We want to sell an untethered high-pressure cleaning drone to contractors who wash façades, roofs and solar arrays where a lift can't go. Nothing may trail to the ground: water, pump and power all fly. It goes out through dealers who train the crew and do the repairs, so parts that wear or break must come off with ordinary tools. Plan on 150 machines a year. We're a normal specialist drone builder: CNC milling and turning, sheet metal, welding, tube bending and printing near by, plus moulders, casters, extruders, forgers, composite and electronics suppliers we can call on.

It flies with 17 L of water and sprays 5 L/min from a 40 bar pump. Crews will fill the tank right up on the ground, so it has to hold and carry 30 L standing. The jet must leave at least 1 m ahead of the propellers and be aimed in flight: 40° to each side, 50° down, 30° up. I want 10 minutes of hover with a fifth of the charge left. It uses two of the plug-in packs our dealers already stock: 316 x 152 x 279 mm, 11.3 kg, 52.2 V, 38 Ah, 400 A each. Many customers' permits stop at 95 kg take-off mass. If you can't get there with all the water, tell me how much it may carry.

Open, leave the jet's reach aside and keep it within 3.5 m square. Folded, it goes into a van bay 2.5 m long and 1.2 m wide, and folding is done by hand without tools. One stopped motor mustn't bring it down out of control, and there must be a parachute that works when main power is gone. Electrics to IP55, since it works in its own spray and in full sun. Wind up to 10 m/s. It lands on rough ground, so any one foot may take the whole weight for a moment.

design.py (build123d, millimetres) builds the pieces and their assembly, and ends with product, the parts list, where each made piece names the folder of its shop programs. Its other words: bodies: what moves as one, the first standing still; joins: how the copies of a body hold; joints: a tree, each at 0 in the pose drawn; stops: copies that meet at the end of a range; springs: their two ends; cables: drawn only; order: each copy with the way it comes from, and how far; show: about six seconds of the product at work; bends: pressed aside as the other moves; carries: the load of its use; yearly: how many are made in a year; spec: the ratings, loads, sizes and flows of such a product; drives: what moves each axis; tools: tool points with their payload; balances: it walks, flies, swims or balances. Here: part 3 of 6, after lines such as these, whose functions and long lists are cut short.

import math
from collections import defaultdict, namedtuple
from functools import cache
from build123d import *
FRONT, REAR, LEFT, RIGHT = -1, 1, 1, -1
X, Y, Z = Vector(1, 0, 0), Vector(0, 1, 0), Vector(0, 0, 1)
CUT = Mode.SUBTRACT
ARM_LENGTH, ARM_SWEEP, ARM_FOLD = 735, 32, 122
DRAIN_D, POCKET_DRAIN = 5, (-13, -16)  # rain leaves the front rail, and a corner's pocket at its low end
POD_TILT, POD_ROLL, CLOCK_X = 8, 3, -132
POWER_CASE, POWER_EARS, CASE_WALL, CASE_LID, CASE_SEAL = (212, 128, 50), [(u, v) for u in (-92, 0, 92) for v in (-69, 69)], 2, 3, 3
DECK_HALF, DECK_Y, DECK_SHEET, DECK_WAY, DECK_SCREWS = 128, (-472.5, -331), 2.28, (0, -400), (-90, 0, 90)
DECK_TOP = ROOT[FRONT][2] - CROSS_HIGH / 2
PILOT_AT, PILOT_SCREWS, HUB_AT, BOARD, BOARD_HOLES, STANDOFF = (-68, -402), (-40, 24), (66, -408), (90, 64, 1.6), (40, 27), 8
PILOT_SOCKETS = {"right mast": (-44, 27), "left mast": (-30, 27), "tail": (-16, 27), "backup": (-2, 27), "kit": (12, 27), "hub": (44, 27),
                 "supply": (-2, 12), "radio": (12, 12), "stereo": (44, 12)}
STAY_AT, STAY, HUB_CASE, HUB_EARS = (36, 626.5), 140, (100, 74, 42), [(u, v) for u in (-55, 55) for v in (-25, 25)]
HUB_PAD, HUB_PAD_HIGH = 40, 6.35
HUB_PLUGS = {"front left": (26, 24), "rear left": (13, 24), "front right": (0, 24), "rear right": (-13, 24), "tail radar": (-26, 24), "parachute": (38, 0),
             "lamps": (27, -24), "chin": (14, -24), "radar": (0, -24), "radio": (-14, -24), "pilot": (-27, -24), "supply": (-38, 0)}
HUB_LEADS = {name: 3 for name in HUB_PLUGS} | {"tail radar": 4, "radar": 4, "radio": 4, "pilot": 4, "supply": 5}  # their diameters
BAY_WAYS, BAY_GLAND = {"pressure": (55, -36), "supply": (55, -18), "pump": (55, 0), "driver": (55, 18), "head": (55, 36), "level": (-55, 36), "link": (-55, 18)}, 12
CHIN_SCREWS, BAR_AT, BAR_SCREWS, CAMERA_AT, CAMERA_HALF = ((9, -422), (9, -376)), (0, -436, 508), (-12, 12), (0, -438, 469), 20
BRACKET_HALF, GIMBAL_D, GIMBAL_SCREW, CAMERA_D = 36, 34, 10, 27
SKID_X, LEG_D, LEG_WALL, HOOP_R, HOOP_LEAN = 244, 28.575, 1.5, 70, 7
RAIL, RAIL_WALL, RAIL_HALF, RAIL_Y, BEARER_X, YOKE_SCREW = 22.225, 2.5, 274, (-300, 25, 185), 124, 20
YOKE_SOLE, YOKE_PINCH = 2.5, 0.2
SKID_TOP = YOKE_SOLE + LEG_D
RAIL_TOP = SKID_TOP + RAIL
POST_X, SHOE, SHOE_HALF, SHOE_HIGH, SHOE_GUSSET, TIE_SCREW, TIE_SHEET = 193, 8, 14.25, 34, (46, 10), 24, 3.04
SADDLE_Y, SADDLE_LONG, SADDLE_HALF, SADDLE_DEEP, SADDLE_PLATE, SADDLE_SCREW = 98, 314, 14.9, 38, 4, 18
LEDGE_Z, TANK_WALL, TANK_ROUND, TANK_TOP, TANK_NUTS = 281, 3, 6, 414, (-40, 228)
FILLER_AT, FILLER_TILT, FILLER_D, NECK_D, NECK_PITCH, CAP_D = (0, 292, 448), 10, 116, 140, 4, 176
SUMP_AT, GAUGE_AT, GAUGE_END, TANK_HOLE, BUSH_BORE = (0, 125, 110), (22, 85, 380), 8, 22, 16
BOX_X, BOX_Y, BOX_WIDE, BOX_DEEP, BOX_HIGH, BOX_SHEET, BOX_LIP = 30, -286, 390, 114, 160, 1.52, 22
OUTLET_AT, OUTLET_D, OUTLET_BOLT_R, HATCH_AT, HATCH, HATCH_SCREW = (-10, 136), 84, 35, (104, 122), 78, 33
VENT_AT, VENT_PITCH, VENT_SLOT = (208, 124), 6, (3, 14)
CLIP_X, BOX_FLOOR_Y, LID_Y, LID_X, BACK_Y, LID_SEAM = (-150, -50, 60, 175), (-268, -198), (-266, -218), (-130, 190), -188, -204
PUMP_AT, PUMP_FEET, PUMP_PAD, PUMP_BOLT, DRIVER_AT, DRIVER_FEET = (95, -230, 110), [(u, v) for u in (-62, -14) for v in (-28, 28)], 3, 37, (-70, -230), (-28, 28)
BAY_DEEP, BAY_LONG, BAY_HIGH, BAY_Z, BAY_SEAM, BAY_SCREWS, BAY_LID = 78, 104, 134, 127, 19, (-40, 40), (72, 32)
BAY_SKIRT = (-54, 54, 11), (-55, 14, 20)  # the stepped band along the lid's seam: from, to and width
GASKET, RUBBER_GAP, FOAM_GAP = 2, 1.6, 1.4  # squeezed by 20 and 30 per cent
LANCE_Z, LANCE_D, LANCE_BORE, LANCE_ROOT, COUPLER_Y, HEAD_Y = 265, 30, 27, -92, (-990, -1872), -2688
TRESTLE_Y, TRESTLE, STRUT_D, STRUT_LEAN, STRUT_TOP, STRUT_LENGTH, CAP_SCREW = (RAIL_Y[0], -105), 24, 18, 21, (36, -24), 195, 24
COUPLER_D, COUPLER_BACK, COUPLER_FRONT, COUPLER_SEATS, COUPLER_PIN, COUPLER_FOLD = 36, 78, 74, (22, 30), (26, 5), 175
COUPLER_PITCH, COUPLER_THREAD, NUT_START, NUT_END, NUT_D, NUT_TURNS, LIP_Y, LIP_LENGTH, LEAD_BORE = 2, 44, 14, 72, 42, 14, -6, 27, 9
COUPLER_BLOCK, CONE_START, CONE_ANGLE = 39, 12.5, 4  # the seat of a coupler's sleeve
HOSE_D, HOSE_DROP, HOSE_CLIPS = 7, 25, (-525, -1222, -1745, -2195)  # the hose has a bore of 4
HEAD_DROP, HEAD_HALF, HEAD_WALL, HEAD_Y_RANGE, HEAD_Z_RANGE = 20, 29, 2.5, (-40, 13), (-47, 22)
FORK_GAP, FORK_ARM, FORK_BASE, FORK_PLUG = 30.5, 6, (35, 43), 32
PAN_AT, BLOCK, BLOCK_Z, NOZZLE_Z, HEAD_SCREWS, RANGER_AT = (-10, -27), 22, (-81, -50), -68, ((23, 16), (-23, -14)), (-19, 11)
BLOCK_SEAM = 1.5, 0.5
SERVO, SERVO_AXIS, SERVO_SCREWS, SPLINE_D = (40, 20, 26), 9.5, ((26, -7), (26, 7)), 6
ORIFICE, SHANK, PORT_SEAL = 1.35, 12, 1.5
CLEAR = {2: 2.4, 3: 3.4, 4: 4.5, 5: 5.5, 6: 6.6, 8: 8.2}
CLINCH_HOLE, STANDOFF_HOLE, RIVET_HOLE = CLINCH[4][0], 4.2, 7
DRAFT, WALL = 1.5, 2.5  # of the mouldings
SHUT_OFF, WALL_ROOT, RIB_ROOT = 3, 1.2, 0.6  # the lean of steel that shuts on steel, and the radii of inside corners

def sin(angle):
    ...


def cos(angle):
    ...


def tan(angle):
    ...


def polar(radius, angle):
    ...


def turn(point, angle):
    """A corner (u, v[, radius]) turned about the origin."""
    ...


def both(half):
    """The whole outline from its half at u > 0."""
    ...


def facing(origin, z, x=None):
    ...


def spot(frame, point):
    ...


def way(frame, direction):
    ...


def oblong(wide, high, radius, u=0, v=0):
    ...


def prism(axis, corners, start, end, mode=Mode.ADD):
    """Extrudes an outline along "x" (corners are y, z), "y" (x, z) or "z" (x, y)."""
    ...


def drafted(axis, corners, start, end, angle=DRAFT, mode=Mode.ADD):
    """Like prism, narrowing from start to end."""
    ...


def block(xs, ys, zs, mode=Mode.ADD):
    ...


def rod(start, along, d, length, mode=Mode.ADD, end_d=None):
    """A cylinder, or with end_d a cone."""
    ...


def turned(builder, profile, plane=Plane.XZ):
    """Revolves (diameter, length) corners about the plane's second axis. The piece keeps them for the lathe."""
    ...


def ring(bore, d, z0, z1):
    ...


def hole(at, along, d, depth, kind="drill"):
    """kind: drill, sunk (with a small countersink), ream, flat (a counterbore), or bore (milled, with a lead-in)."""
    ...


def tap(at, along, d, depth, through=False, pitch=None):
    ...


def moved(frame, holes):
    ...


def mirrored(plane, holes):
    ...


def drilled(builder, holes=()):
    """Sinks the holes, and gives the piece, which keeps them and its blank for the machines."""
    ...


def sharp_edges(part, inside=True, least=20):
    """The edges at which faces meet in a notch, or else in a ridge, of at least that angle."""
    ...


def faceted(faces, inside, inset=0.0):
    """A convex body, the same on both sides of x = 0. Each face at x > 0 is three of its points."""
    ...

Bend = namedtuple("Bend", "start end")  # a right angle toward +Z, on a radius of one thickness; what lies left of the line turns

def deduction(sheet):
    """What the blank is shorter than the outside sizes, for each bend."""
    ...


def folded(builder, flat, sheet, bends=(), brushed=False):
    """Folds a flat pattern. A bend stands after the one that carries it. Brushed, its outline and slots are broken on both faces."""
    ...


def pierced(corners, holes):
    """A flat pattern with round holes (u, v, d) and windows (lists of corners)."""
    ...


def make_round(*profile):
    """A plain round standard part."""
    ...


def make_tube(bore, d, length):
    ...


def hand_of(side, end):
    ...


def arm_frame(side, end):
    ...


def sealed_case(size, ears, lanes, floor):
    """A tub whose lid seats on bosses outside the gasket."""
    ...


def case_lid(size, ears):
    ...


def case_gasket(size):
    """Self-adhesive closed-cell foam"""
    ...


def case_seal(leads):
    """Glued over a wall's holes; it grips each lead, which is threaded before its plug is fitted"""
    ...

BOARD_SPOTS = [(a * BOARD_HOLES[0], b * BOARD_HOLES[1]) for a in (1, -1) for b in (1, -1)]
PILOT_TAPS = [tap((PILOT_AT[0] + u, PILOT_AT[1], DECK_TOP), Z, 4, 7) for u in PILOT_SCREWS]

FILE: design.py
def make_spacer():
    """A stay, tapped M5 at both ends"""
    return make_round((5, 0), (10, 0), (10, STAY), (5, STAY), (5, STAY - 12), (0, STAY - 12), (0, 12), (5, 12))


@cache
def make_flight_controller():
    """Sealed, finned avionics module with keyed round sockets. Its inertial unit floats on dampers inside it"""
    x, y = PILOT_AT
    with BuildPart() as module:
        prism("z", oblong(104, 76, 6, x, y), DECK_TOP, DECK_TOP + 26)
        for k in range(-4, 5):
            block((x + 10 * k - 1, x + 10 * k + 1), (y - 34, y), (DECK_TOP + 26, DECK_TOP + 34))
        for u, v in PILOT_SOCKETS.values():
            rod((x + u, y + v, DECK_TOP + 26), Z, 10, 8)
        return drilled(module, PILOT_TAPS)


HUB_FLOOR = Pos(*HUB_AT, DECK_TOP)


def hub_lane(name):
    """Where a plug's lead passes the case's rear wall: the rear row below, the others over them."""
    u, v = HUB_PLUGS[name]
    return -u, 24 if v > 0 else 34, HUB_LEADS[name]


def make_hub_case():
    """Bonded to the deck round the board's standoffs and its thermal pad"""
    tub = sealed_case(HUB_CASE, HUB_EARS, [(Y, [hub_lane(name) for name in HUB_PLUGS])], [(u, v, STANDOFF_HOLE + 0.6) for u, v in BOARD_SPOTS])
    with BuildPart() as case:
        add(tub)
        prism("z", oblong(HUB_PAD + 2, HUB_PAD + 2, 1), 0, CASE_WALL, CUT)
    return case.part


def make_thermal_pad():
    """Squeezed under the hub board's converter, whose heat it takes to the deck"""
    with BuildPart() as pad:
        prism("z", oblong(HUB_PAD, HUB_PAD, 0), 0, HUB_PAD_HIGH)
    return pad.part


def make_hub_lid():
    return case_lid(HUB_CASE, HUB_EARS)


def make_hub_gasket():
    return case_gasket(HUB_CASE)


def make_hub_seal():
    return case_seal([hub_lane(name) for name in HUB_PLUGS])


@cache
def make_board():
    """The bare hub or kit board"""
    with BuildPart() as board:
        prism("z", oblong(*BOARD[:2], 0), 0, BOARD[2])
        for u, v in BOARD_SPOTS:
            rod((u, v, 0), Z, 3.2, BOARD[2], CUT)
    return board.part


def make_hub_board():
    return make_board()


def make_kit_board():
    return make_board()


def make_standoff():
    return make_tube(3, STANDOFF_HOLE, STANDOFF)


BAR_TAPS = [tap(Vector(BAR_AT) + X * u, -Y, 3, 6) for u in BAR_SCREWS]
GIMBAL_TAPS = [tap((side * (BRACKET_HALF - DECK_SHEET), 0, z), -X * side, 3, 6) for side in (LEFT, RIGHT) for z in (-GIMBAL_SCREW, GIMBAL_SCREW)]
CHEEK = {side: facing(X * side * BRACKET_HALF, -X * side, -Y * side) for side in (LEFT, RIGHT)}


@cache
def make_camera_cheek(side):
    """Two hang under the deck; they hold the stereo bar in front, and the gimbal between them."""
    less, top, front, rear, (_, y, z) = deduction(DECK_SHEET), DECK_TOP - DECK_SHEET, BAR_AT[1], -364, CAMERA_AT
    flange, tab = lambda x: top - less + BRACKET_HALF - x, lambda x: front + less - BRACKET_HALF + x
    start, r, way_y = front + 2 * DECK_SHEET + 2, GIMBAL_D / 2, DECK_WAY[1]
    corners = [(rear, flange(1), 3), (way_y + 12, flange(1), 2), (way_y + 12, flange(12), 5), (way_y - 12, flange(12), 5), (way_y - 12, flange(1), 2), (start, flange(1), 3),
               (start, 524, 1.2), (tab(6), 524, 3), (tab(6), 492, 3), (start, 492, 1.2), (start, z + r, 1.2), (y - r, z + r, r - 1), (y - r, z - r, r - 1), (-392, z - r, 20),
               (-290, 484, 8), (-290, 506, 8), (rear, 530, 20)]
    holes = [(v, flange(u), CLINCH_HOLE) for u, v in CHIN_SCREWS] + [(tab(BAR_SCREWS[1]), BAR_AT[2], CLEAR[3])] + [(y, z + k * GIMBAL_SCREW, CLEAR[3]) for k in (1, -1)]
    flat = lambda points: [(-side * u, *rest) for u, *rest in points]
    lines = [[(rear, top - less / 2), (start, top - less / 2)], [(front + less / 2, 524), (front + less / 2, 492)]]
    with BuildPart() as cheek:
        return folded(cheek, pierced(flat(corners), flat(holes)), DECK_SHEET, [Bend(*flat(line)[::side]) for line in lines])


@cache
def make_stereo_bar():
    _, y, z = BAR_AT
    with BuildPart() as bar:
        prism("y", oblong(150, 23, 11, 0, z), y - 22, y)
        chamfer(bar.faces().sort_by(Axis.Y)[0].edges(), 3)
        for side in (1, -1):
            rod((side * 63, y - 22, z), Y, 13, 2, CUT, end_d=9)
            rod((side * 40, y - 22, z), Y, 8, 1.5, CUT)
        return drilled(bar, BAR_TAPS)


def make_camera():
    return make_round((0, -14), (CAMERA_D, -14), (CAMERA_D, 16), (23, 20), (17, 20), (17, 18.5), (0, 18.5))


@cache
def make_gimbal_rotor():
    """The cradle round the camera, with a trunnion on each side."""
    with BuildPart() as cradle:
        rod(X * -CAMERA_HALF, X, 20, 2 * CAMERA_HALF)
        rod(X * (-CAMERA_HALF - 7), X, 6, 2 * CAMERA_HALF + 14)
        rod(Y * 11, -Y, CAMERA_D + 3, 22)
        rod(Y * 11, -Y, CAMERA_D + 0.1, 22, CUT)
    return cradle.part


@cache
def make_gimbal():
    """The tilt motor and the idle bearing, on their yoke."""
    outer, inner = BRACKET_HALF - DECK_SHEET, CAMERA_HALF + 1
    with BuildPart() as gimbal:
        block((-inner - 6, inner + 6), (24, 28), (-14, -4))
        for side in (LEFT, RIGHT):
            block((side * inner, side * (inner + 6)), (0, 28), (-14, -4))
            rod(X * side * inner, X * side, GIMBAL_D, outer - inner)
            rod(X * side * inner, X * side, 6.1, 6.2, CUT)
        return drilled(gimbal, GIMBAL_TAPS)


# ---------------------------------------------------------------- cradle

def square_tube(axis, wall, start, end):
    prism(axis, oblong(RAIL, RAIL, 2), start, end)
    prism(axis, oblong(RAIL - 2 * wall, RAIL - 2 * wall, 0), start, end, CUT)


YOKE_TAPS = [tap((side * YOKE_SCREW, 0, -YOKE_PINCH), -Z, 5, 14) for side in (1, -1)]
RAIL_FRAME = [Pos(0, y, RAIL_TOP - RAIL / 2) for y in RAIL_Y]
BEARER_Y = (RAIL_Y[0] + RAIL_Y[1]) / 2
BEARER_HALF = (RAIL_Y[1] - RAIL_Y[0] - RAIL) / 2
CLIP_SCREW = 12
nut_hole = lambda x, y: hole((x, y, RAIL / 2), -Z, RIVET_HOLE, RAIL_WALL + 1, "sunk")
RAIL_NUTS = [nut_hole(side * BEARER_X, 0) for side in (LEFT, RIGHT)] + [nut_hole(x, BOX_Y - CLIP_SCREW - RAIL_Y[0]) for x in CLIP_X]
BEARER_NUTS = [nut_hole(0, y - BEARER_Y) for y in (*BOX_FLOOR_Y, TRESTLE_Y[1])]


@cache
def make_rail(front):
    """Lies across both skids. The front one carries the lance's trestle and the pump box's clips, the other two the tank posts.
    The screws' heads pass through one wall and bear on the other, so the tube isn't crushed."""
    one_wall = lambda x, up, d, head: [hole((x, 0, level * RAIL / 2), -Z * level, size, RAIL_WALL + 1) for level, size in ((up, CLEAR[d]), (-up, head))]
    with BuildPart() as rail:
        square_tube("x", RAIL_WALL, -RAIL_HALF, RAIL_HALF)
        holes = [one for side in (LEFT, RIGHT) for h in YOKE_TAPS for one in one_wall(side * SKID_X + h.at.X, -1, 5, 9)]
        drain = hole(Z * -RAIL / 2, Z, DRAIN_D, RAIL_WALL + 1)  # the post rails are open below already
        return drilled(rail, holes + ([*RAIL_NUTS, drain] if front else [one for side in (LEFT, RIGHT) for one in one_wall(side * POST_X, 1, 6, 10.5)]))


@cache
def make_bearer():
    """TIG-welded between the first two rails, under the pump box"""
    with BuildPart() as bearer:
        square_tube("y", RAIL_WALL, -BEARER_HALF, BEARER_HALF)
        return drilled(bearer, BEARER_NUTS)

@cache
def make_rail_plug():
    inside = RAIL - 2 * RAIL_WALL
    with BuildPart() as plug:
        prism("z", oblong(RAIL, RAIL, 2), 0, 2)
        prism("z", oblong(inside + 0.04, inside + 0.04, 1), -4, 0)
    return plug.part


@cache
def make_skid_yoke():
    """Two screws draw it up against the rail, which pinches the skid."""
    r, outer = LEG_D / 2, YOKE_SCREW + 6
    with BuildPart() as yoke:
        prism("y", both([(outer, -YOKE_PINCH), (outer, -20, 3), (r + 2, -SKID_TOP, 14)]), -9, 9)
        prism("y", both([(r, 0), (r, -r)]), -9, 9, CUT)
        rod((0, -9, -r), Y, LEG_D, 18, CUT)
        return drilled(yoke, YOKE_TAPS)


SHOE_TAP, SHOE_SOCKET = tap((0, 0, 0), Z, 6, SHOE, through=True), RAIL + 0.3
POST_WALL, POST_LENGTH = 2, LEDGE_Z - SADDLE_PLATE - RAIL_TOP - SHOE
POST_HOLE = hole((RAIL / 2, 0, POST_LENGTH - SADDLE_SCREW), -X, CLEAR[4], RAIL + 1)
TIE_TAP = tap((-SHOE_SOCKET / 2, 0, TIE_SCREW), -X, 5, 8)


@cache
def make_post_shoe():
    """A socket for the post, with a gusset along the rail."""
    long, thick = SHOE_GUSSET
    with BuildPart() as shoe:
        prism("z", oblong(2 * SHOE_HALF, 2 * SHOE_HALF, 0), 0, SHOE_HIGH)
        prism("y", [(0, 0), (0, SHOE_HIGH), (-SHOE_HALF - 3, SHOE_HIGH), (-long, 6), (-long, 0)], -thick / 2, thick / 2)
        prism("z", oblong(SHOE_SOCKET, SHOE_SOCKET, 2.4), SHOE, SHOE_HIGH, CUT)
        return drilled(shoe, [SHOE_TAP, hole((SHOE_HALF, 0, TIE_SCREW), -X, CLEAR[5], SHOE_HALF), TIE_TAP])


@cache
def make_post():
    with BuildPart() as post:
        square_tube("z", POST_WALL, 0, POST_LENGTH)
        return drilled(post, [POST_HOLE, hole((RAIL / 2, 0, TIE_SCREW - SHOE), -X, CLEAR[5], RAIL + 1)])


POSTS_Y, POST_PITCH = (RAIL_Y[1] + RAIL_Y[2]) / 2, RAIL_Y[2] - RAIL_Y[1]


@cache
def make_tie_plate():
    with BuildPart() as plate:
        return folded(plate, pierced(oblong(POST_PITCH + 70, 30, 3), [(side * POST_PITCH / 2, 0, CLEAR[5]) for side in (1, -1)]), TIE_SHEET)


@cache
def make_tank_saddle():
    """Caps two posts, and carries the tank's ledge."""
    sole, low, seat, first, last = LEDGE_Z - SADDLE_PLATE, LEDGE_Z - SADDLE_DEEP, RAIL + 0.3, SADDLE_Y - SADDLE_LONG / 2 + 2, SADDLE_Y + SADDLE_LONG / 2 - 2
    with BuildPart() as saddle:
        drafted("z", oblong(2 * SADDLE_HALF, last - first, 3, 0, SADDLE_Y), sole, low, 0.6)
        gussets = [corner for y in RAIL_Y[1:] for corner in ((y - 50, sole - 10, 20), (y - 15, low, 3), (y + 15, low, 3), (y + 40, sole - 10, 20))]
        prism("x", [(first - 1, sole), (first - 1, sole - 8), *gussets, (last + 1, sole - 8), (last + 1, sole)], -20, 20, Mode.INTERSECT)
        drafted("z", oblong(36, SADDLE_LONG, 4, 0, SADDLE_Y), sole, LEDGE_Z)
        webs = [first, *(y + side * (seat / 2 + 1.7) for y in RAIL_Y[1:] for side in (-1, 1)), last]
        for k, (start, end) in enumerate(zip(webs, webs[1:])):  # every second pocket takes a post, and is deeper by its radius
            gaps = [3.4 if web in (first, last) else 1.7 for web in (start, end)]
            drafted("z", oblong(seat + 0.7, end - start - sum(gaps) + 0.7, 1.5, 0, (start + gaps[0] + end - gaps[1]) / 2), low, sole + k % 2 * RIB_ROOT, 0.6, CUT)
        fillet(sharp_edges(saddle.part), RIB_ROOT)
        for y in RAIL_Y[1:]:  # the land that the post's end bears on
            block((-seat / 2 - 1, seat / 2 + 1), (y - 5, y + 5), (sole, sole + 1))
        for y in TANK_NUTS:
            rod((0, y, LEDGE_Z), -Z, CLEAR[5], SADDLE_PLATE, CUT)
        return drilled(saddle, [hole((SADDLE_HALF, y, sole - SADDLE_SCREW), -X, CLEAR[4], 2 * SADDLE_HALF + 1) for y in RAIL_Y[1:]])


# ---------------------------------------------------------------- tank

TANK_WAIST = 303
TANK_UPPER = [((0, -163, TANK_WAIST), (1, -163, TANK_WAIST), (0, -112, TANK_TOP)), ((152, -163, TANK_WAIST), (214, -95, TANK_WAIST), (140, -112, TANK_TOP)),
              ((214, 0, TANK_WAIST), (214, 1, TANK_WAIST), (177, 0, TANK_TOP)), ((214, 250, TANK_WAIST), (115, 400, TANK_WAIST), (177, 250, TANK_TOP)),
              ((0, 400, TANK_WAIST), (1, 400, TANK_WAIST), (0, 388, TANK_TOP)), ((0, 0, TANK_TOP), (1, 0, TANK_TOP), (0, 1, TANK_TOP)),
              ((0, -163, TANK_WAIST), (1, -163, TANK_WAIST), (0, -161, LEDGE_Z)), ((152, -163, TANK_WAIST), (214, -95, TANK_WAIST), (150, -161, LEDGE_Z)),
              ((214, 0, TANK_WAIST), (214, 1, TANK_WAIST), (210, 0, LEDGE_Z)), ((214, 250, TANK_WAIST), (115, 400, TANK_WAIST), (210, 250, LEDGE_Z)),
              ((0, 400, TANK_WAIST), (1, 400, TANK_WAIST), (0, 397, LEDGE_Z))]
TANK_BOWL = [((171, 0, LEDGE_Z), (171, 1, LEDGE_Z), (160, 0, 226)), ((160, 0, 226), (160, 1, 226), (96, 0, 160)), ((96, 0, 160), (96, 1, 160), (30, 0, SUMP_AT[2])),
             ((0, -158, 215), (1, -158, 215), (0, 60, SUMP_AT[2])), ((0, 345, 225), (1, 345, 225), (0, 190, SUMP_AT[2])), ((0, 0, SUMP_AT[2]), (1, 0, SUMP_AT[2]), (0, 1, SUMP_AT[2]))]
TANK_DECK = [((122, 0, TANK_TOP), (122, 1, TANK_TOP), (110, 0, 427)), ((0, 186, TANK_TOP), (1, 186, TANK_TOP), (0, 198, 427)), ((0, 0, 427), (1, 0, 427), (0, 1, 427))]
FILLER = Pos(FILLER_AT) * Rot(-FILLER_TILT, 0, 0)
FLAT = lambda z: ((0, 0, z), (1, 0, z), (0, 1, z))


def tank_cuts(inset):
    """The tray and channel on top, the notch for the lance's trestle, and the grooves in the flanks."""
    hollow = lambda faces, inside: faceted(faces, inside, 3).offset_3d([], 3 + inset)
    across = lambda y0, z0, y1, z1: ((0, y0, z0), (1, y0, z0), (0, y1, z1))
    along = lambda x0, z0, x1, z1: ((x0, 0, z0), (x0, 1, z0), (x1, 0, z1))
    cuts = [hollow([FLAT(GAUGE_AT[2]), along(120, 380, 134, TANK_TOP), across(150, 380, 166, TANK_TOP), FLAT(500), across(-300, 0, -300, 1)], (0, 0, 400)),
            hollow([FLAT(346), along(16, 346, 24, 380), across(-80, 346, -60, 380), FLAT(390), across(-300, 0, -300, 1)], (0, -100, 370)),
            hollow([FLAT(296), along(73, 296, 115, 200), across(-62, 296, -56, 200), FLAT(50), across(-300, 0, -300, 1)], (0, -100, 250))]
    for y in (20, 159):
        for side in (LEFT, RIGHT):
            groove = hollow([across(-8, 0, -22, 20), across(8, 0, 22, 20), FLAT(0), FLAT(30), along(70, 0, 80, 20)], (0, 0, 10))
            cuts.append(Pos(side * 181.5, y, 376) * Rot(0, side * 71.6, 0) * groove)
    return cuts


def tank_body(inset):
    """The outside, or with the wall as inset the room in it."""
    centre = (0, 100, 290)
    with BuildPart(mode=Mode.PRIVATE) as body:
        add(faceted([*TANK_UPPER, FLAT(LEDGE_Z)], centre, TANK_ROUND))
        add(faceted([*TANK_UPPER, *TANK_BOWL], centre, TANK_ROUND) & Solid.make_box(600, 900, 190, Plane((-300, -300, 100))))
        add(faceted([*TANK_UPPER[:5], *TANK_DECK, FLAT(400)], (0, 300, 410), TANK_ROUND))
        add(tank_cuts(TANK_ROUND), mode=CUT)
        add(body.solid().offset_3d([], TANK_ROUND - inset), mode=Mode.REPLACE)
        seat = Solid.make_cone(94 - 1.05 * inset, 74 - 1.05 * inset, 56, Plane((0, FILLER_AT[1], 420)))
        seat = seat.split(Plane(FILLER * Pos(0, 0, -inset)), Keep.BOTTOM)
        add(seat.fillet(TANK_ROUND - inset, seat.faces().sort_by(Axis.Z)[-1].edges()))
    return body.part


@cache
def make_tank():
    """Takes 30 L with air above it, and drains to a sump."""
    with BuildPart() as tank:
        add(tank_body(0))
        add(tank_body(TANK_WALL), mode=CUT)
        for side in (LEFT, RIGHT):  # the wall stays even round the ledge's inside corner
            prism("y", [(side * x, LEDGE_Z + z) for x, z in ((170.3, 3.3), (167.9, 1.4), (167.5, 4))], -125, 295, CUT)
        holes = [hole(spot(FILLER, (0, 0, 0)), -way(FILLER, Z), FILLER_D, TANK_WALL + 2, "flat"), hole(SUMP_AT, Z, TANK_HOLE, TANK_WALL + 2), hole(GAUGE_AT, -Z, TANK_HOLE, TANK_WALL + 2)]
        return drilled(tank, holes + [hole((side * POST_X, y, LEDGE_Z), Z, RIVET_HOLE, TANK_WALL + 2, "sunk") for side in (LEFT, RIGHT) for y in TANK_NUTS])


NECK_THREAD, CAP_ROOF = (12, 31), 46


@cache
def make_filler_neck():
    """Spin-welded into the tank's top"""
    low, high = NECK_THREAD
    with BuildPart() as neck:
        turned(neck, [(FILLER_D - 8, -4), (FILLER_D - 1.5, -4), (FILLER_D - 0.2, -3), (FILLER_D - 0.2, 0), (NECK_D + 4, 0), (NECK_D + 4, 5), (NECK_D - 6, 5), (NECK_D - 6, low), (NECK_D, low),
                      (NECK_D, high - 2), (NECK_D - 5, high), (NECK_D - 14, high), (NECK_D - 14, 5), (FILLER_D - 8, 5)])
        return drilled(neck)


@cache
def make_filler_cap():
    """Vented through its middle; it squeezes a flat gasket on the neck. It clears the neck within the 27 that the rear pack leaves above it."""
    low, high = NECK_THREAD
    with BuildPart() as cap:
        turned(cap, [(CAP_D - 8, 6), (CAP_D, 6), (CAP_D, CAP_ROOF + 1), (CAP_D - 8, CAP_ROOF + 5), (3, CAP_ROOF + 5), (3, CAP_ROOF), (NECK_D - 16, CAP_ROOF), (NECK_D - 16, high), (NECK_D + 1, high),
                     (NECK_D + 1, high - 6), (NECK_D, high - 6), (NECK_D, low + 4), (NECK_D + 4, low + 2), (CAP_D - 8, low + 2)])
        return drilled(cap)


@cache
def make_cap_gasket():
    with BuildPart() as gasket:
        return folded(gasket, pierced(NECK_D - 0.4, [(0, 0, NECK_D - 16)]), GASKET)


@cache
def make_strainer():
    """Outlet with mesh and shut-off valve; its barb catches behind the rubber bush"""
    with BuildPart() as outlet:
        turned(outlet, [(0, -42), (26, -42), (26, -7), (36, -7), (36, -2), (BUSH_BORE + 0.8, -2), (BUSH_BORE + 0.8, 5), (BUSH_BORE + 2.4, 5), (14, 10), (14, 40), (0, 40)])
        rod((0, 0, -28), -Y, 13, 40)
        block((12, 22), (-3, 3), (-38, -12))
    return outlet.part


@cache
def make_level_sensor():
    """Its probe ends just over the sump's floor, with 0.04 L under it"""
    tip = SUMP_AT[2] + GAUGE_END - GAUGE_AT[2]
    with BuildPart() as sensor:
        turned(sensor, [(0, tip), (8, tip), (8, -12), (BUSH_BORE + 2.4, -5), (BUSH_BORE + 0.8, -5), (BUSH_BORE + 0.8, 2), (42, 2), (42, 6), (24, 8), (24, 22), (0, 22)])
        rod((0, 0, 15), -Y, 11, 24)
    return sensor.part


# ---------------------------------------------------------------- pump box

BOX = Pos(BOX_X, BOX_Y, RAIL_TOP + BOX_HIGH / 2) * Rot(-90, 0, 0)  # the front wall lies flat; its Y points down
BOX_TOP, BOX_BACK = RAIL_TOP + BOX_HIGH, BOX_Y + BOX_DEEP
BOX_LEFT = BOX_X - BOX_WIDE / 2
FLOOR_Z = RAIL_TOP + BOX_SHEET
OUTLET_SPOTS = [(OUTLET_AT[0] + u, OUTLET_AT[1] + v) for u, v in (polar(OUTLET_BOLT_R, 45 + 90 * k) for k in range(4))]
HATCH_SPOTS = [(HATCH_AT[0] + a * HATCH_SCREW, HATCH_AT[1] + b * HATCH_SCREW) for a in (1, -1) for b in (1, -1)]
CLIP_Z = RAIL_TOP + 14
PUMP_TAPS = [tap((PUMP_AT[0] + u, PUMP_AT[1] + v, FLOOR_Z + PUMP_PAD), Z, 5, 9) for u, v in PUMP_FEET]
DRIVER_TAPS = [tap((DRIVER_AT[0], DRIVER_AT[1] + v, FLOOR_Z), Z, 4, 7) for v in DRIVER_FEET]
BAY_Y = BOX_Y + BOX_DEEP / 2
BACK_GLANDS = {(-120, 170): 16, (3, 92): 24}  # the head's lead and the suction hose
TOP_GLANDS = [(-60, BACK_Y), (184, BACK_Y)]  # the level sensor's lead and the supply


@cache
def make_pump_box():
    """Front wall, two ends with lips for the lid, and the floor."""
    sheet, less = BOX_SHEET, deduction(BOX_SHEET)
    half, high = BOX_WIDE / 2, BOX_HIGH / 2
    front = lambda x, z: (x - BOX_X, RAIL_TOP + high - z)
    back = lambda y: y - BOX_Y - less
    end, lip, floor, heel = half + back(BOX_BACK - 2), -high + less - BOX_LIP, high + back(BOX_BACK), high + back(BOX_BACK) - less + BOX_LIP
    inner, low, lip_start = half - 2 * sheet - 2, high - 2 * sheet - 2, half + back(BOX_Y + 10)
    corners = both([(inner, -high), (inner, 2 * sheet + 2 - high, 1), (lip_start, 2 * sheet + 2 - high, 1), (lip_start, lip, 3), (end, lip, 3), (end, low), (inner, low, 1), (inner, heel, 3)])
    holes = [(*front(*OUTLET_AT), 52), oblong(54, 54, 8, *front(*HATCH_AT))] + [(*front(x, z), CLINCH_HOLE) for x, z in OUTLET_SPOTS + HATCH_SPOTS + [(x, CLIP_Z) for x in CLIP_X]]
    holes += [oblong(*VENT_SLOT, 1, *front(VENT_AT[0] + k * VENT_PITCH, VENT_AT[1])) for k in (-1, 0, 1)]
    for side in (LEFT, RIGHT):
        holes += [(side * (half + back(y)), lip + 9, CLINCH_HOLE) for y in (*LID_Y, BACK_Y)] + [(side * BEARER_X - BOX_X, high + back(y), 6) for y in BOX_FLOOR_Y]
    holes += [(x - BOX_X, heel - 9, CLINCH_HOLE) for x in LID_X] + [(h.at.X - BOX_X, high + back(h.at.Y), CLEAR[h.d]) for h in PUMP_TAPS + DRIVER_TAPS]
    bay = [(0, v, 4.6) for v in BAY_SCREWS] + [(u, v, BAY_GLAND + 3) for u, v in BAY_WAYS.values()]
    holes += [(-half - back(BAY_Y + v), front(0, BAY_Z + u)[1], d) for u, v, d in bay]
    side_line, floor_line, lip_line, heel_line = half - less / 2, high - less / 2, less / 2 - high, floor - less / 2
    bends = [Bend((side_line, low), (side_line, 2 * sheet + 2 - high)), Bend((-side_line, 2 * sheet + 2 - high), (-side_line, low)), Bend((-inner, floor_line), (inner, floor_line)),
             Bend((end, lip_line), (lip_start, lip_line)), Bend((-lip_start, lip_line), (-end, lip_line)), Bend((-inner, heel_line), (inner, heel_line))]
    with BuildPart() as box:
        return folded(box, pierced(corners, holes), sheet, bends, brushed=True)


LID = Pos(BOX_X, BOX_Y, BOX_TOP + BOX_SHEET) * Rot(0, 180, 0)
HEEL_Z = RAIL_TOP + BOX_LIP - 9
LID_SCREW_X = BOX_WIDE / 2 - BOX_LIP + 9


@cache
def make_box_lid():
    """Nothing passes through it: with the tank and the lance on, it slides off sideways and lays the pump and its hoses open."""
    depth = LID_SEAM - BOX_Y - 0.5
    with BuildPart() as lid:
        return folded(lid, pierced(oblong(BOX_WIDE, depth, 2, 0, depth / 2), [(side * LID_SCREW_X, y - BOX_Y, 5) for side in (1, -1) for y in LID_Y]), BOX_SHEET, brushed=True)


@cache
def make_box_back():
    """The back wall and a strip of the top, which stay on and take the suction hose and the leads."""
    less, half, seam = deduction(BOX_SHEET), BOX_WIDE / 2, LID_SEAM - BOX_Y
    edge = BOX_DEEP + BOX_SHEET
    down = lambda z: edge - less + BOX_TOP + BOX_SHEET - z
    holes = [(side * LID_SCREW_X, BACK_Y - BOX_Y, 5) for side in (1, -1)] + [(BOX_X - x, down(HEEL_Z), 5) for x in LID_X]
    holes += [(BOX_X - x, down(z), d) for (x, z), d in BACK_GLANDS.items()] + [(BOX_X - x, y - BOX_Y, 16) for x, y in TOP_GLANDS]
    holes += [oblong(5, 50, 2.4, BOX_X - x, down(z)) for x in range(-96, 200, 24) for z in (96, 160) if z > 100 or x > 30]  # vents
    with BuildPart() as back:
        return folded(back, pierced([(-half, seam, 2), (half, seam, 2), (half, down(RAIL_TOP + 1), 2), (-half, down(RAIL_TOP + 1), 2)], holes), BOX_SHEET,
                      [Bend((-half, edge - less / 2), (half, edge - less / 2))], brushed=True)


def make_grommet(d, sheet=BOX_SHEET, bore=None):
    """Pushed in from +Z"""
    bore = bore or d - 5
    return make_round((bore, -2), (d - 1, -2), (d + 2, -0.5), (d + 2, 0), (d, 0), (d, sheet), (d + 5, sheet), (d + 5, sheet + 2), (bore, sheet + 2))


@cache
def make_outlet_plate():
    with BuildPart() as plate:
        return folded(plate, pierced(OUTLET_D, [(0, 0, 13.4)] + [(x - OUTLET_AT[0], z - OUTLET_AT[1], CLEAR[4]) for x, z in OUTLET_SPOTS]), BOX_SHEET)


@cache
def make_hatch():
    with BuildPart() as hatch:
        return folded(hatch, pierced(oblong(HATCH, HATCH, 5), [(x - HATCH_AT[0], z - HATCH_AT[1], CLEAR[4]) for x, z in HATCH_SPOTS]), BOX_SHEET)


@cache
def make_box_clip():
    less, half = deduction(BOX_SHEET), 8
    tall = CLIP_Z - RAIL_TOP
    with BuildPart() as clip:
        return folded(clip, pierced([(-half, -CLIP_SCREW - 7, 2), (half, -CLIP_SCREW - 7, 2), (half, tall + 7 - less, 2), (-half, tall + 7 - less, 2)],
                                    [(0, -CLIP_SCREW, CLEAR[5]), (0, tall - less, CLEAR[4])]), BOX_SHEET, [Bend((-half, -less / 2), (half, -less / 2))])


@cache
def make_bulkhead():
    """G1/4 bulkhead union."""
    with BuildPart() as union:
        turned(union, [(4, -20), (13.16, -20), (13.16, 0), (26, 0), (26, 4), (12, 10), (12, 20), (4, 20)])
    return union.part


@cache
def make_bulkhead_nut():
    with BuildPart() as nut:
        prism("z", [polar(9.5 / cos(30), 60 * k) for k in range(6)], -BOX_SHEET - 5, -BOX_SHEET)
        rod(Z * -10, Z, 13.16, 10, CUT)
    return nut.part


ELBOW_Z, ELBOW_LEG, TEE_X, TEE_LEG = -28, 30, 16, 24


@cache
def make_hose_elbow():
    """The pressure hose's swaged end, with a swivel nut on the union"""
    with BuildPart() as elbow:
        prism("z", [polar(8.5 / cos(30), 60 * k) for k in range(6)], -22, -12)
        rod(Z * -22, -Z, 12, -22 - ELBOW_Z + 6)
        rod(Z * ELBOW_Z, -X, 10, ELBOW_LEG)
        rod(Z * -12, -Z, G_QUARTER, 8.5, CUT)
    return elbow.part


PUMP_FLANGE_TAPS = [tap((0, a * PUMP_BOLT, b * PUMP_BOLT), -X, 5, 10) for a in (1, -1) for b in (1, -1)]
PUMP_PORTS = {"out": (25, 72), "relief": (-25, 72), "sensor": (0, 50), "in": (25, -18)}  # G1/4, in the end away from the motor
PUMP_LONG, G_QUARTER = 76, 13.16


@cache
def make_pump():
    """Three ceramic plungers over an eccentric shaft, with check valves in a brass head"""
    foot = FLOOR_Z + PUMP_PAD - PUMP_AT[2]
    with BuildPart() as pump:
        prism("x", [(-44, foot, 3), (44, foot, 3), (44, 44, 3), (-44, 44, 3)], -PUMP_LONG, 0)
        prism("x", oblong(76, 44, 4, 0, 63), -PUMP_LONG, -4)
        for k in range(3):
            prism("z", [(u - 16 - 23 * k, v) for u, v in (polar(10, 60 * n) for n in range(6))], 85, 91)
        rod((0, 0, 0), -X, 24.2, 60, CUT)
        ports = [hole((-PUMP_LONG, y, z), X, G_QUARTER, 10) for y, z in PUMP_PORTS.values()]
        return drilled(pump, moved(Pos(PUMP_AT).inverse(), PUMP_TAPS) + PUMP_FLANGE_TAPS + ports)


@cache
def make_pump_crank():
    """Hollow, with a keyway for the motor's shaft"""
    with BuildPart() as crank:
        turned(crank, [(0, -59.9), (24, -59.9), (24, -1), (12, -1), (12, -22), (0, -22)])
        block((0, 7.8), (-2.02, 2.02), (-22, -1), CUT)
    return crank.part


@cache
def make_pump_motor():
    with BuildPart() as motor:
        prism("z", oblong(88, 88, 6), 0, 8)
        rod(Z * 8, Z, 84, 92)
        with Locations(Z * 54), PolarLocations(43, 12, start_angle=0):
            Box(4, 2, 80)
        for h in PUMP_FLANGE_TAPS:
            rod((h.at.Y, h.at.Z, 0), Z, CLEAR[5], 8, CUT)
        rod((0, 0, 0), Z, 12.2, 90, CUT)
        rod(Z * 14, Z, 44, 66, CUT)
    return motor.part


@cache
def make_pump_rotor():
    """With a parallel key 4 x 4"""
    with BuildPart() as rotor:
        turned(rotor, [(0, -20), (11, -20), (12.02, -19), (12.02, 14.2), (43, 14.2), (43, 79.8), (12.02, 79.8), (12.02, 89), (0, 89)])
        block((3.5, 7.5), (-2, 2), (-18, -3))
    return rotor.part


@cache
def make_port_fitting(d, length):
    """A G1/4 fitting, valve or sensor, with a captive seal under its hexagon"""
    with BuildPart() as fitting:
        turned(fitting, [(0, -8), (G_QUARTER, -8), (G_QUARTER, 0), (d, 0), (d, length), (0, length)])
        prism("z", [polar(9.5 / cos(30), 60 * k) for k in range(6)], 0, 7)
    return fitting.part


@cache
def make_suction_tee():
    """Its swivel leg points at the tank, and its end takes the relief valve's return"""
    with BuildPart() as tee:
        add(make_port_fitting(18, 28))
        rod(Z * TEE_X, X, 16, TEE_LEG)
    return tee.part


@cache
def make_pump_pad():
    with BuildPart() as pad:
        return folded(pad, pierced(oblong(68, 84, 6, -38), [(u, v, 6) for u, v in PUMP_FEET]), PUMP_PAD)


@cache
def make_pump_driver():
    x, y = DRIVER_AT
    with BuildPart() as driver:
        prism("z", oblong(56, 76, 4, x - 14, y), FLOOR_Z, FLOOR_Z + 18)
        for k in range(-4, 5):
            block((x - 38, x + 10), (y + 8 * k - 1, y + 8 * k + 1), (FLOOR_Z + 18, FLOOR_Z + 24))
        return drilled(driver, DRIVER_TAPS)


BAY = facing((BOX_LEFT, BAY_Y, BAY_Z), -X, Z)  # on the box's right-hand end; X is up, Z is outward
BAY_SPOTS = [(a * BAY_LID[0], b * BAY_LID[1]) for a in (1, -1) for b in (1, -1)]
BAY_BOARD_Z = 14


@cache
def make_dry_bay():
    """Keeps the kit's board away from the water. The lid seats on four bosses outside the gasket, and no screw hole goes through."""
    rim = BAY_SEAM - FOAM_GAP
    with BuildPart() as bay:
        prism("z", oblong(2 * BAY_LID[0] + 8, BAY_LONG + 4, 4), 0, WALL)
        drafted("z", oblong(BAY_HIGH + 0.4, BAY_LONG + 0.4, 8), WALL, rim, 0.7)
        drafted("z", oblong(BAY_HIGH - 4.4, BAY_LONG - 4.4, 6), rim, WALL, 0.7, CUT)
        fillet(sharp_edges(bay.part), WALL_ROOT)
        for u, v in BAY_SPOTS:
            drafted("z", oblong(4, 2, 0, math.copysign(BAY_HIGH / 2 + 1.3, u), v), WALL, rim - 1, 0.7)
            rod((u, v, WALL), Z, 6.6, BAY_SEAM - WALL, end_d=6.2)
        for u, v in BOARD_SPOTS:
            rod((u, v, WALL), Z, 6.4, BAY_BOARD_Z - WALL, end_d=6)
        for v in BAY_SCREWS:
            rod((0, v, WALL), Z, 8.6, 9, end_d=8.2)
        fillet(sharp_edges(bay.part), RIB_ROOT)
        for u, v in BAY_SPOTS:
            rod((u, v, BAY_SEAM), -Z, 2.4, BAY_SEAM - WALL, CUT, end_d=2)
        for u, v in BOARD_SPOTS:
            rod((u, v, BAY_BOARD_Z), -Z, 2.4, 10, CUT, end_d=2.15)
        for v in BAY_SCREWS:
            rod((0, v, 0), Z, 3.5, 9.5, CUT, end_d=3.25)
        for u, v in BAY_WAYS.values():  # one for each lead, beside the board
            rod((u, v, 0), Z, BAY_GLAND, WALL, CUT)
    return bay.part


def bay_lid_body(inset):
    with BuildPart(mode=Mode.PRIVATE) as body:
        drafted("z", oblong(BAY_HIGH - 2 * inset, BAY_LONG - 2 * inset, 10 - inset), BAY_SEAM, BAY_DEEP - inset)
        fillet(body.edges().group_by(Axis.Z)[-1], 7 - inset)
    return body.part


@cache
def make_bay_lid():
    with BuildPart() as lid:
        add(bay_lid_body(0))
        prism("z", oblong(2 * BAY_LID[0] + 8, BAY_LONG + 4, 6), BAY_SEAM, BAY_SEAM + WALL)
        for low, top, wide in BAY_SKIRT:
            drafted("z", oblong(top - low, BAY_LONG + 1.4, 0, (top + low) / 2), BAY_SEAM, BAY_SEAM + wide)
        fillet(sharp_edges(lid.part).group_by(Axis.Z)[0], WALL_ROOT)
        fillet(sharp_edges(lid.part).filter_by(Axis.X), RIB_ROOT)
        add(bay_lid_body(WALL), mode=CUT)
        for u, v in BAY_SPOTS:
            rod((u, v, BAY_SEAM), Z, 3.2, WALL, CUT)
    return lid.part


@cache
def make_bay_gasket():
    """Self-adhesive closed-cell foam"""
    with BuildPart() as gasket:
        return folded(gasket, pierced(oblong(BAY_HIGH + 3, BAY_LONG + 3, 9), [oblong(BAY_HIGH - 6, BAY_LONG - 6, 5)]), GASKET)


# ---------------------------------------------------------------- lance

CAP_TAPS = [tap((side * CAP_SCREW, 0, -1), -Z, 5, 11) for side in (1, -1)]
STRUT_WAY = Vector(sin(STRUT_LEAN), 0, -cos(STRUT_LEAN))
STRUT_SEAT, STRUT_BORE, CAP_HIGH, FOOT_TOE = 20, 18.256, 9, 6  # a drill of 23/32 leaves room for the glue
STRUT_END = Vector(STRUT_TOP[0], 0, LANCE_Z + STRUT_TOP[1]) + STRUT_WAY * STRUT_LENGTH


def by_strut(origin, across, along, *radius):
    """A corner beside the strut's line."""
    u, v = turn((across, -along), STRUT_LEAN)
    return origin[0] + u, origin[1] + v, *radius


@cache
def make_lance_saddle():
    with BuildPart() as saddle:
        prism("y", both([(CAP_SCREW + 6, -1), (CAP_SCREW + 6, -14, 3.5), by_strut(STRUT_TOP, 12, -5, 4), by_strut(STRUT_TOP, 12, STRUT_SEAT, 1), by_strut(STRUT_TOP, -12, STRUT_SEAT, 1),
                         by_strut(STRUT_TOP, -12, -2, 5)]), -TRESTLE / 2, TRESTLE / 2)
        rod(Y * -TRESTLE / 2, Y, LANCE_D, TRESTLE, CUT)
        seat = [hole(Vector(STRUT_TOP[0], 0, STRUT_TOP[1]) + STRUT_WAY * STRUT_SEAT, -STRUT_WAY, STRUT_BORE, STRUT_SEAT, "flat")]
        return drilled(saddle, CAP_TAPS + seat + mirrored(Plane.YZ, seat))


@cache
def make_lance_cap():
    with BuildPart() as cap:
        prism("y", both([(CAP_SCREW + 6, 0.5), (CAP_SCREW + 6, CAP_HIGH), (16, CAP_HIGH), (16, 20, 7)]), -TRESTLE / 2, TRESTLE / 2)
        rod(Y * -TRESTLE / 2, Y, LANCE_D, TRESTLE, CUT)
        return drilled(cap, [hole((h.at.X, 0, CAP_HIGH), -Z, CLEAR[5], CAP_HIGH) for h in CAP_TAPS])


@cache
def make_strut_foot():
    end = (STRUT_END.X, STRUT_END.Z - RAIL_TOP)
    with BuildPart() as foot:
        prism("y", [(BEARER_X + 7, 0), (BEARER_X + 7, FOOT_TOE), (by_strut(end, 12, 0)[0] + 1, FOOT_TOE, 2.5), by_strut(end, 11.5, -STRUT_SEAT, 1), by_strut(end, -11.5, -STRUT_SEAT, 1),
                    (end[0] - 10, 0)], -RAIL / 2, RAIL / 2)
        return drilled(foot, [hole(Vector(end[0], 0, end[1]) - STRUT_WAY * STRUT_SEAT, STRUT_WAY, STRUT_BORE, STRUT_SEAT, "flat"),
                              hole((BEARER_X, 0, FOOT_TOE), -Z, CLEAR[5], FOOT_TOE + 1)])


def coupler_lug(side):
    """A lug round the pin at +Y, reaching from the half on that side of the joint."""
    y, r, face = COUPLER_PIN[0], 7, COUPLER_D / 2
    return [(0, face - 1), (0, y - r), (-side * r, y - r, 5.3), (-side * r, y + r, 6.9)]


def cone_d(x):
    """Across the cone that the lip and the plug make together."""
    return COUPLER_D + 2 * (LIP_LENGTH - x) * tan(CONE_ANGLE)


@cache
def make_coupler_socket():
    """The rear half of a lance fold. The sleeve's cone wedges its lip onto the plug, which takes the play out. Two ribs back the lip."""
    r, half, (y, pin) = COUPLER_D / 2, COUPLER_BLOCK / 2, COUPLER_PIN
    heel = lambda t: (turn((t, r - y), COUPLER_FOLD)[0], y + turn((t, r - y), COUPLER_FOLD)[1])
    with BuildPart() as socket:
        rod(X * -18, -X, COUPLER_D, COUPLER_BACK - 18)
        prism("x", [(r, -half, 2), (r, half, 2), (-half, half, 2), (-half, -half, 2)], -18, CONE_START)
        rod(X * CONE_START, X, cone_d(CONE_START), LIP_LENGTH - CONE_START, end_d=COUPLER_D)
        block((0, LIP_LENGTH), (LIP_Y, half), (-half, half), CUT)
        for side in (1, -1):
            prism("z", coupler_lug(-1) + [heel(7), heel(13), (-18, r + 3), (-18, r - 1)], side * 5.1, side * 13)
            prism("z", [(-18, -r), (-18, -half), (-10, -y - 7, 4), (CONE_START, -y - 7, 6.9), (CONE_START, -r)], side * 5.1, side * 13)
        return drilled(socket, [hole(X * -COUPLER_BACK, X, LANCE_D + 0.3, COUPLER_BACK - COUPLER_SEATS[0], "bore"), hole((0, 0, 0), -X, LEAD_BORE, COUPLER_SEATS[0] + 1),
                                hole((0, y, 13), -Z, pin - 0.02, 27.5, "ream")])


@cache
def make_coupler_plug():
    """The front half of a lance fold, threaded M36 x 2 for the sleeve."""
    r, (y, pin), bore, head = COUPLER_D / 2, COUPLER_PIN, LANCE_D + 0.3, CONE_START
    with BuildPart() as plug:
        turned(plug, [(LEAD_BORE, head), (cone_d(head), head), (COUPLER_D, LIP_LENGTH), (COUPLER_D, COUPLER_FRONT - 1), (COUPLER_D - 2, COUPLER_FRONT), (bore + 0.6, COUPLER_FRONT),
                      (bore, COUPLER_FRONT - 0.3), (bore, COUPLER_SEATS[1]), (LEAD_BORE, COUPLER_SEATS[1])], Plane.YX)
        prism("x", [(r, -r, 2), (r, r, 2), (-r, r, r - 0.1), (-r, -r, r - 0.1)], 0, head)
        block((0, LIP_LENGTH + 0.5), (-r - 2, LIP_Y), (-r - 2, r + 2), CUT)
        prism("z", coupler_lug(1) + [(7, y + 7, 6.9), (7, r - 1)], -5, 5)
        return drilled(plug, [hole((0, 0, 0), X, LEAD_BORE, head + 1), hole((0, y, 5), -Z, pin + 0.1, 11)])


@cache
def make_coupler_sleeve():
    """Inside thread M36 x 2, hard anodised against galling. Its cone seats 1.5 short of the shoulders, so it can follow wear."""
    with BuildPart() as sleeve:
        turned(sleeve, [(cone_d(NUT_START) + 0.8, NUT_START), (NUT_D - 1, NUT_START), (NUT_D, NUT_START + 0.5), (NUT_D, NUT_END - 1), (NUT_D - 2, NUT_END), (COUPLER_D + 1, NUT_END),
                        (COUPLER_D, NUT_END - 0.5), (COUPLER_D, COUPLER_THREAD + 4), (COUPLER_D + 0.2, COUPLER_THREAD + 4), (COUPLER_D + 0.2, LIP_LENGTH - 0.1 / tan(CONE_ANGLE)),
                        (cone_d(NUT_START + 0.5), NUT_START + 0.5)])
        return drilled(sleeve)


LANCE_SPANS = [(LANCE_ROOT, COUPLER_Y[0] + COUPLER_SEATS[0]), (COUPLER_Y[0] - COUPLER_SEATS[1], COUPLER_Y[1] + COUPLER_SEATS[0]), (COUPLER_Y[1] - COUPLER_SEATS[1], HEAD_Y + FORK_BASE[1])]


def make_lance_tube(section):
    start, end = LANCE_SPANS[section]
    return make_tube(LANCE_BORE, LANCE_D, start - end)


@cache
def make_hose_clip():
    """The hose snaps in from below. It is taken out of the clips ahead of a fold before the lance is folded."""
    with BuildPart() as clip:
        turned(clip, ring(LANCE_D + 0.2, LANCE_D + 3.4, -3, 3))
        prism("z", [(-4, -LANCE_D / 2 - 0.5), (-6, -HOSE_DROP - 6, 3), (6, -HOSE_DROP - 6, 3), (4, -LANCE_D / 2 - 0.5)], -5, 5)
        rod((0, -HOSE_DROP, -5), Z, HOSE_D + 0.2, 10, CUT)
        prism("z", both([(HOSE_D / 2 - 0.6, -HOSE_DROP), (HOSE_D / 2 - 0.6, -HOSE_DROP - 3), (HOSE_D / 2 + 0.8, -HOSE_DROP - 7)]), -5, 5, CUT)
    return clip.part


# ---------------------------------------------------------------- nozzle head; the origin is on the tilt axis

TILT_SERVO = facing((HEAD_HALF - HEAD_WALL, 0, 0), X, -Y)
PAN_SERVO = facing((*PAN_AT, HEAD_Z_RANGE[0] + HEAD_WALL), -Z, X)
SERVO_TAPS = [tap((u, v, 0), -Z, 2, 5) for u, v in SERVO_SCREWS]
SPLINE, SPLINE_FLAT = 10, 2.5  # the output's length, and its flat for a set screw
FORK_EDGE = Vector(0, -11, 2), Vector(0, FORK_BASE[0] - 8, HEAD_DROP + 15)  # the slanted top of the fork's arms
FORK_UP = X.cross(FORK_EDGE[1] - FORK_EDGE[0]).normalized()
FORK_SET = tap(X * (FORK_GAP + FORK_ARM / 2) + FORK_UP * FORK_UP.dot(FORK_EDGE[0]), -FORK_UP, 3, FORK_UP.dot(FORK_EDGE[0]) - SPLINE_D / 2, through=True)
BLOCK_SET = tap((0, BLOCK / 2, BLOCK_Z[1] - 3), -Y, 3, (BLOCK - SPLINE_D) / 2, through=True)


@cache
def make_head_fork():
    (front, back), (nose, crest) = FORK_BASE, FORK_EDGE
    outer = FORK_GAP + FORK_ARM
    with BuildPart() as fork:
        prism("x", [(nose.Y, nose.Z, 7), (1, -11, 7), (back, HEAD_DROP - 15), (back, HEAD_DROP + 15), (crest.Y, crest.Z, 6)], -outer, outer)
        block((-FORK_GAP, FORK_GAP), (-20, front), (-20, 40), CUT)
        rod((0, back, HEAD_DROP), Y, LANCE_BORE - 0.2, FORK_PLUG)
        return drilled(fork, [hole((0, front, HEAD_DROP), Y, 16, back - front + FORK_PLUG + 1), hole(X * outer, -X, SPLINE_D, FORK_ARM + 1.5, "ream"),
                              hole(X * -outer, X, 3.98, FORK_ARM + 1.5, "ream"), FORK_SET])


def head_outline(inset):
    (front, back), (low, top) = HEAD_Y_RANGE, HEAD_Z_RANGE
    return [(front - inset, low + inset), (-8 - 0.6 * inset, low + inset, 2), (back - inset, -13 + 0.3 * inset, 6), (back - inset, top - inset, 5), (front - inset, top - inset)]


@cache
def make_head_case():
    front, inner = HEAD_Y_RANGE[0], HEAD_HALF - HEAD_WALL
    with BuildPart() as case:
        prism("x", head_outline(0), -HEAD_HALF, HEAD_HALF)
        for side in (1, -1):
            fillet([e for e in case.faces().sort_by(Axis.X)[0 if side < 0 else -1].edges() if e.center().Y > front + 1], 1.5)
        prism("x", head_outline(HEAD_WALL), -inner, inner, CUT)
        for side in (1, -1):
            rod(X * side * HEAD_HALF, X * side, 14, FORK_GAP - HEAD_HALF - 0.3)
        rod(X * -inner, X, 10, 5)
        for x, z in HEAD_SCREWS:
            block((x - math.copysign(3, x), math.copysign(inner, x)), (front, front + 9), (z - 3, z + 3.5))
            rod((x, front, z), Y, 1.8, 9, CUT)
        rod(X * -FORK_GAP, X, 4.2, 12, CUT)
        for frame in (TILT_SERVO, PAN_SERVO):
            rod(frame.position, way(frame, Z), SPLINE_D + 0.6, 8, CUT)
            for h in moved(frame, SERVO_TAPS):
                rod(h.at, -h.along, CLEAR[2], HEAD_WALL, CUT)
        rod((-8, HEAD_Y_RANGE[1], 12), -Y, 6, HEAD_WALL, CUT)
    return case.part


@cache
def make_head_lid():
    front, (low, top) = HEAD_Y_RANGE[0], HEAD_Z_RANGE
    with BuildPart() as lid:
        prism("y", oblong(2 * HEAD_HALF, top - low, 2, 0, (top + low) / 2), front - 3, front)
        for k in range(-5, 6):
            block((4.4 * k - 1, 4.4 * k + 1), (front - 3, front - 2), (low + 3, top - 3), CUT)
        rod((RANGER_AT[0], front, RANGER_AT[1]), -Y, 6.2, 3, CUT)
        for x, z in HEAD_SCREWS:
            rod((x, front, z), -Y, 2.5, 3, CUT)
            rod((x, front - 1.5, z), -Y, 4.8, 2, CUT)
    return lid.part


@cache
def make_rangefinder():
    x, z = RANGER_AT
    with BuildPart() as ranger:
        block((x - 6, x + 6), (HEAD_Y_RANGE[0], HEAD_Y_RANGE[0] + 18), (z - 7, z + 7))
        rod((x, HEAD_Y_RANGE[0], z), -Y, 6, 3)
    return ranger.part

@cache
def make_servo():
    """Sealed, with metal gears of 288:1 and a magnetic position sensor"""
    long, wide, deep = SERVO
    with BuildPart() as servo:
        prism("z", oblong(long, wide, 2, long / 2 - SERVO_AXIS), -deep, 0)
        rod((0, 0, 0), -Z, SPLINE_D + 0.1, 8, CUT)
        return drilled(servo, SERVO_TAPS)


@cache
def make_servo_output():
    with BuildPart() as output:
        turned(output, [(0, -7.9), (SPLINE_D - 0.02, -7.9), (SPLINE_D - 0.02, SPLINE - 0.5), (SPLINE_D - 1, SPLINE), (0, SPLINE)])
        block((-5, 5), (-5, -SPLINE_FLAT), (3.5, SPLINE), CUT)
    return output.part


@cache
def make_nozzle_block():
    """The water passes straight through, M10 x 1 at both ends."""
    half, (low, top) = BLOCK / 2, BLOCK_Z
    with BuildPart() as nozzle_block:
        prism("z", oblong(BLOCK, BLOCK, 2), low, top)
        for side in (1, -1):
            block((side * (half - BLOCK_SEAM[1]), side * half), (-half, half), (NOZZLE_Z - BLOCK_SEAM[0] / 2, NOZZLE_Z + BLOCK_SEAM[0] / 2), CUT)
        return drilled(nozzle_block, [tap((0, -half, NOZZLE_Z), Y, 10, BLOCK, through=True, pitch=1), hole(Z * top, -Z, SPLINE_D, 6, "ream"), BLOCK_SET])


@cache
def make_nozzle():
    """Passes 5 L/min at the 36 bar that the hose leaves of the pump's 40."""
    with BuildPart() as nozzle:
        turned(nozzle, [(4, -SHANK), (8.6, -SHANK), (10, 0.7 - SHANK), (10, -2), (8.4, -2), (8.4, 0), (16, 0), (16, 9), (4, 18), (ORIFICE, 18), (ORIFICE, 14), (4, 13.16)])
        for side in (1, -1):  # spanner flats
            block((side * 7, side * 9), (-9, 9), (2, 18), CUT)
        return drilled(nozzle)


@cache
def make_hose_tail():
    with BuildPart() as tail:
        prism("z", [polar(7.5 / cos(30), 60 * k) for k in range(6)], 0, 5)
        rod(Z * -SHANK, Z, 10, SHANK + 22)
        rod(Z * -SHANK, Z, 4, SHANK + 22, CUT)
    return tail.part

# ---------------------------------------------------------------- putting it together

PLACES, BODIES, JOINS, JOINTS, STOPS, SPRINGS, BUMPERS, DRIVES = defaultdict(list), defaultdict(list, frame=[]), [], [], [], [], [], []
SCREWS = {}  # the name of a piece, and its standard


def listed(vector):
    return [round(value, 4) for value in Vector(vector)]


def copy(piece, place, body="frame"):
    PLACES[piece].append(place)
    name = f"{piece}-{len(PLACES[piece])}"
    BODIES[body].append(name)
    return name


def put(steps, names, toward, travel):
    steps.append({"put": names, "from": listed(toward), "travel": travel})


def fit(steps, piece, place, toward=Z, travel=60, body="frame", **joins):
    """Puts one copy in, from the way toward in its own frame. joins: press=copy, glue=copy and so on."""
    name = copy(piece, place, body)
    put(steps, [name], way(place, toward), travel)
    JOINS.extend([name, other, kind] for kind, other in joins.items())
    return name


def fit_group(steps, name, group, toward, travel):
    steps.append({"group": name, "steps": group})
    put(steps, ["@" + name], toward, travel)


def fasten(steps, standard, holes, grip, body="frame", clear=3):
    """Drives a screw through grip into each hole; those that point the same way go in one step.
    A screw that ends in metal gets medium-strength thread locker, unless it has a lock nut."""
    kind, size = standard.split()
    piece = {"ISO4762": "Cap screw ", "ISO7380": "Button screw ", "ISO4017": "Hexagon screw ", "TAPPING": "Tapping screw "}[kind] + size
    SCREWS[piece], lots = standard, defaultdict(list)
    for h in holes:
        lots[tuple(listed(-h.along))].append(copy(piece, facing(h.at - h.along * grip, -h.along), body))
    for toward, names in lots.items():
        put(steps, names, toward, float(size.split("x")[1]) + clear)
    return [name for names in lots.values() for name in names]


def bolt(steps, standard, holes, grip, through, body="frame"):
    """A screw, and a lock nut on the far side of what is so thick."""
    fasten(steps, standard, holes, grip, body)
    nut = "Lock nut " + standard.split()[1].split("x")[0]
    for h in holes:
        fit(steps, nut, facing(h.at + h.along * through, h.along), travel=9, body=body)


def rivet_nuts(steps, piece, frame, holes, into):
    for h in moved(frame, holes):
        fit(steps, piece, facing(h.at, h.along), -Z, 20, stake=into)


def spots(frame, points, along):
    return moved(frame, [hole(point, along, 1, 1) for point in points])


def hinge(name, on, moves, frame, axis=Z, **more):
    JOINTS.append({"name": name, "type": "hinge", "on": on, "moves": moves, "at": listed(frame.position), "axis": listed(way(frame, axis)), **more})


def stop(joint, at, first, second):
    STOPS.append({"joint": joint, "at": at, "between": [first, second]})


def arm_name(side, end):
    return ("front " if end == FRONT else "rear ") + ("left" if side == LEFT else "right")


def pod_frame(side, end):
    return arm_frame(side, end) * Pos(ARM_LENGTH, 0, 0) * Rot(side * POD_ROLL, 0, 0)


def socket_frame(side, end):
    return arm_frame(side, end) * Rot(90 - 90 * hand_of(side, end), 0, 0)


def rotor_name(side, end, level):
    return f"{arm_name(side, end)} {'upper' if level > 0 else 'lower'} rotor"
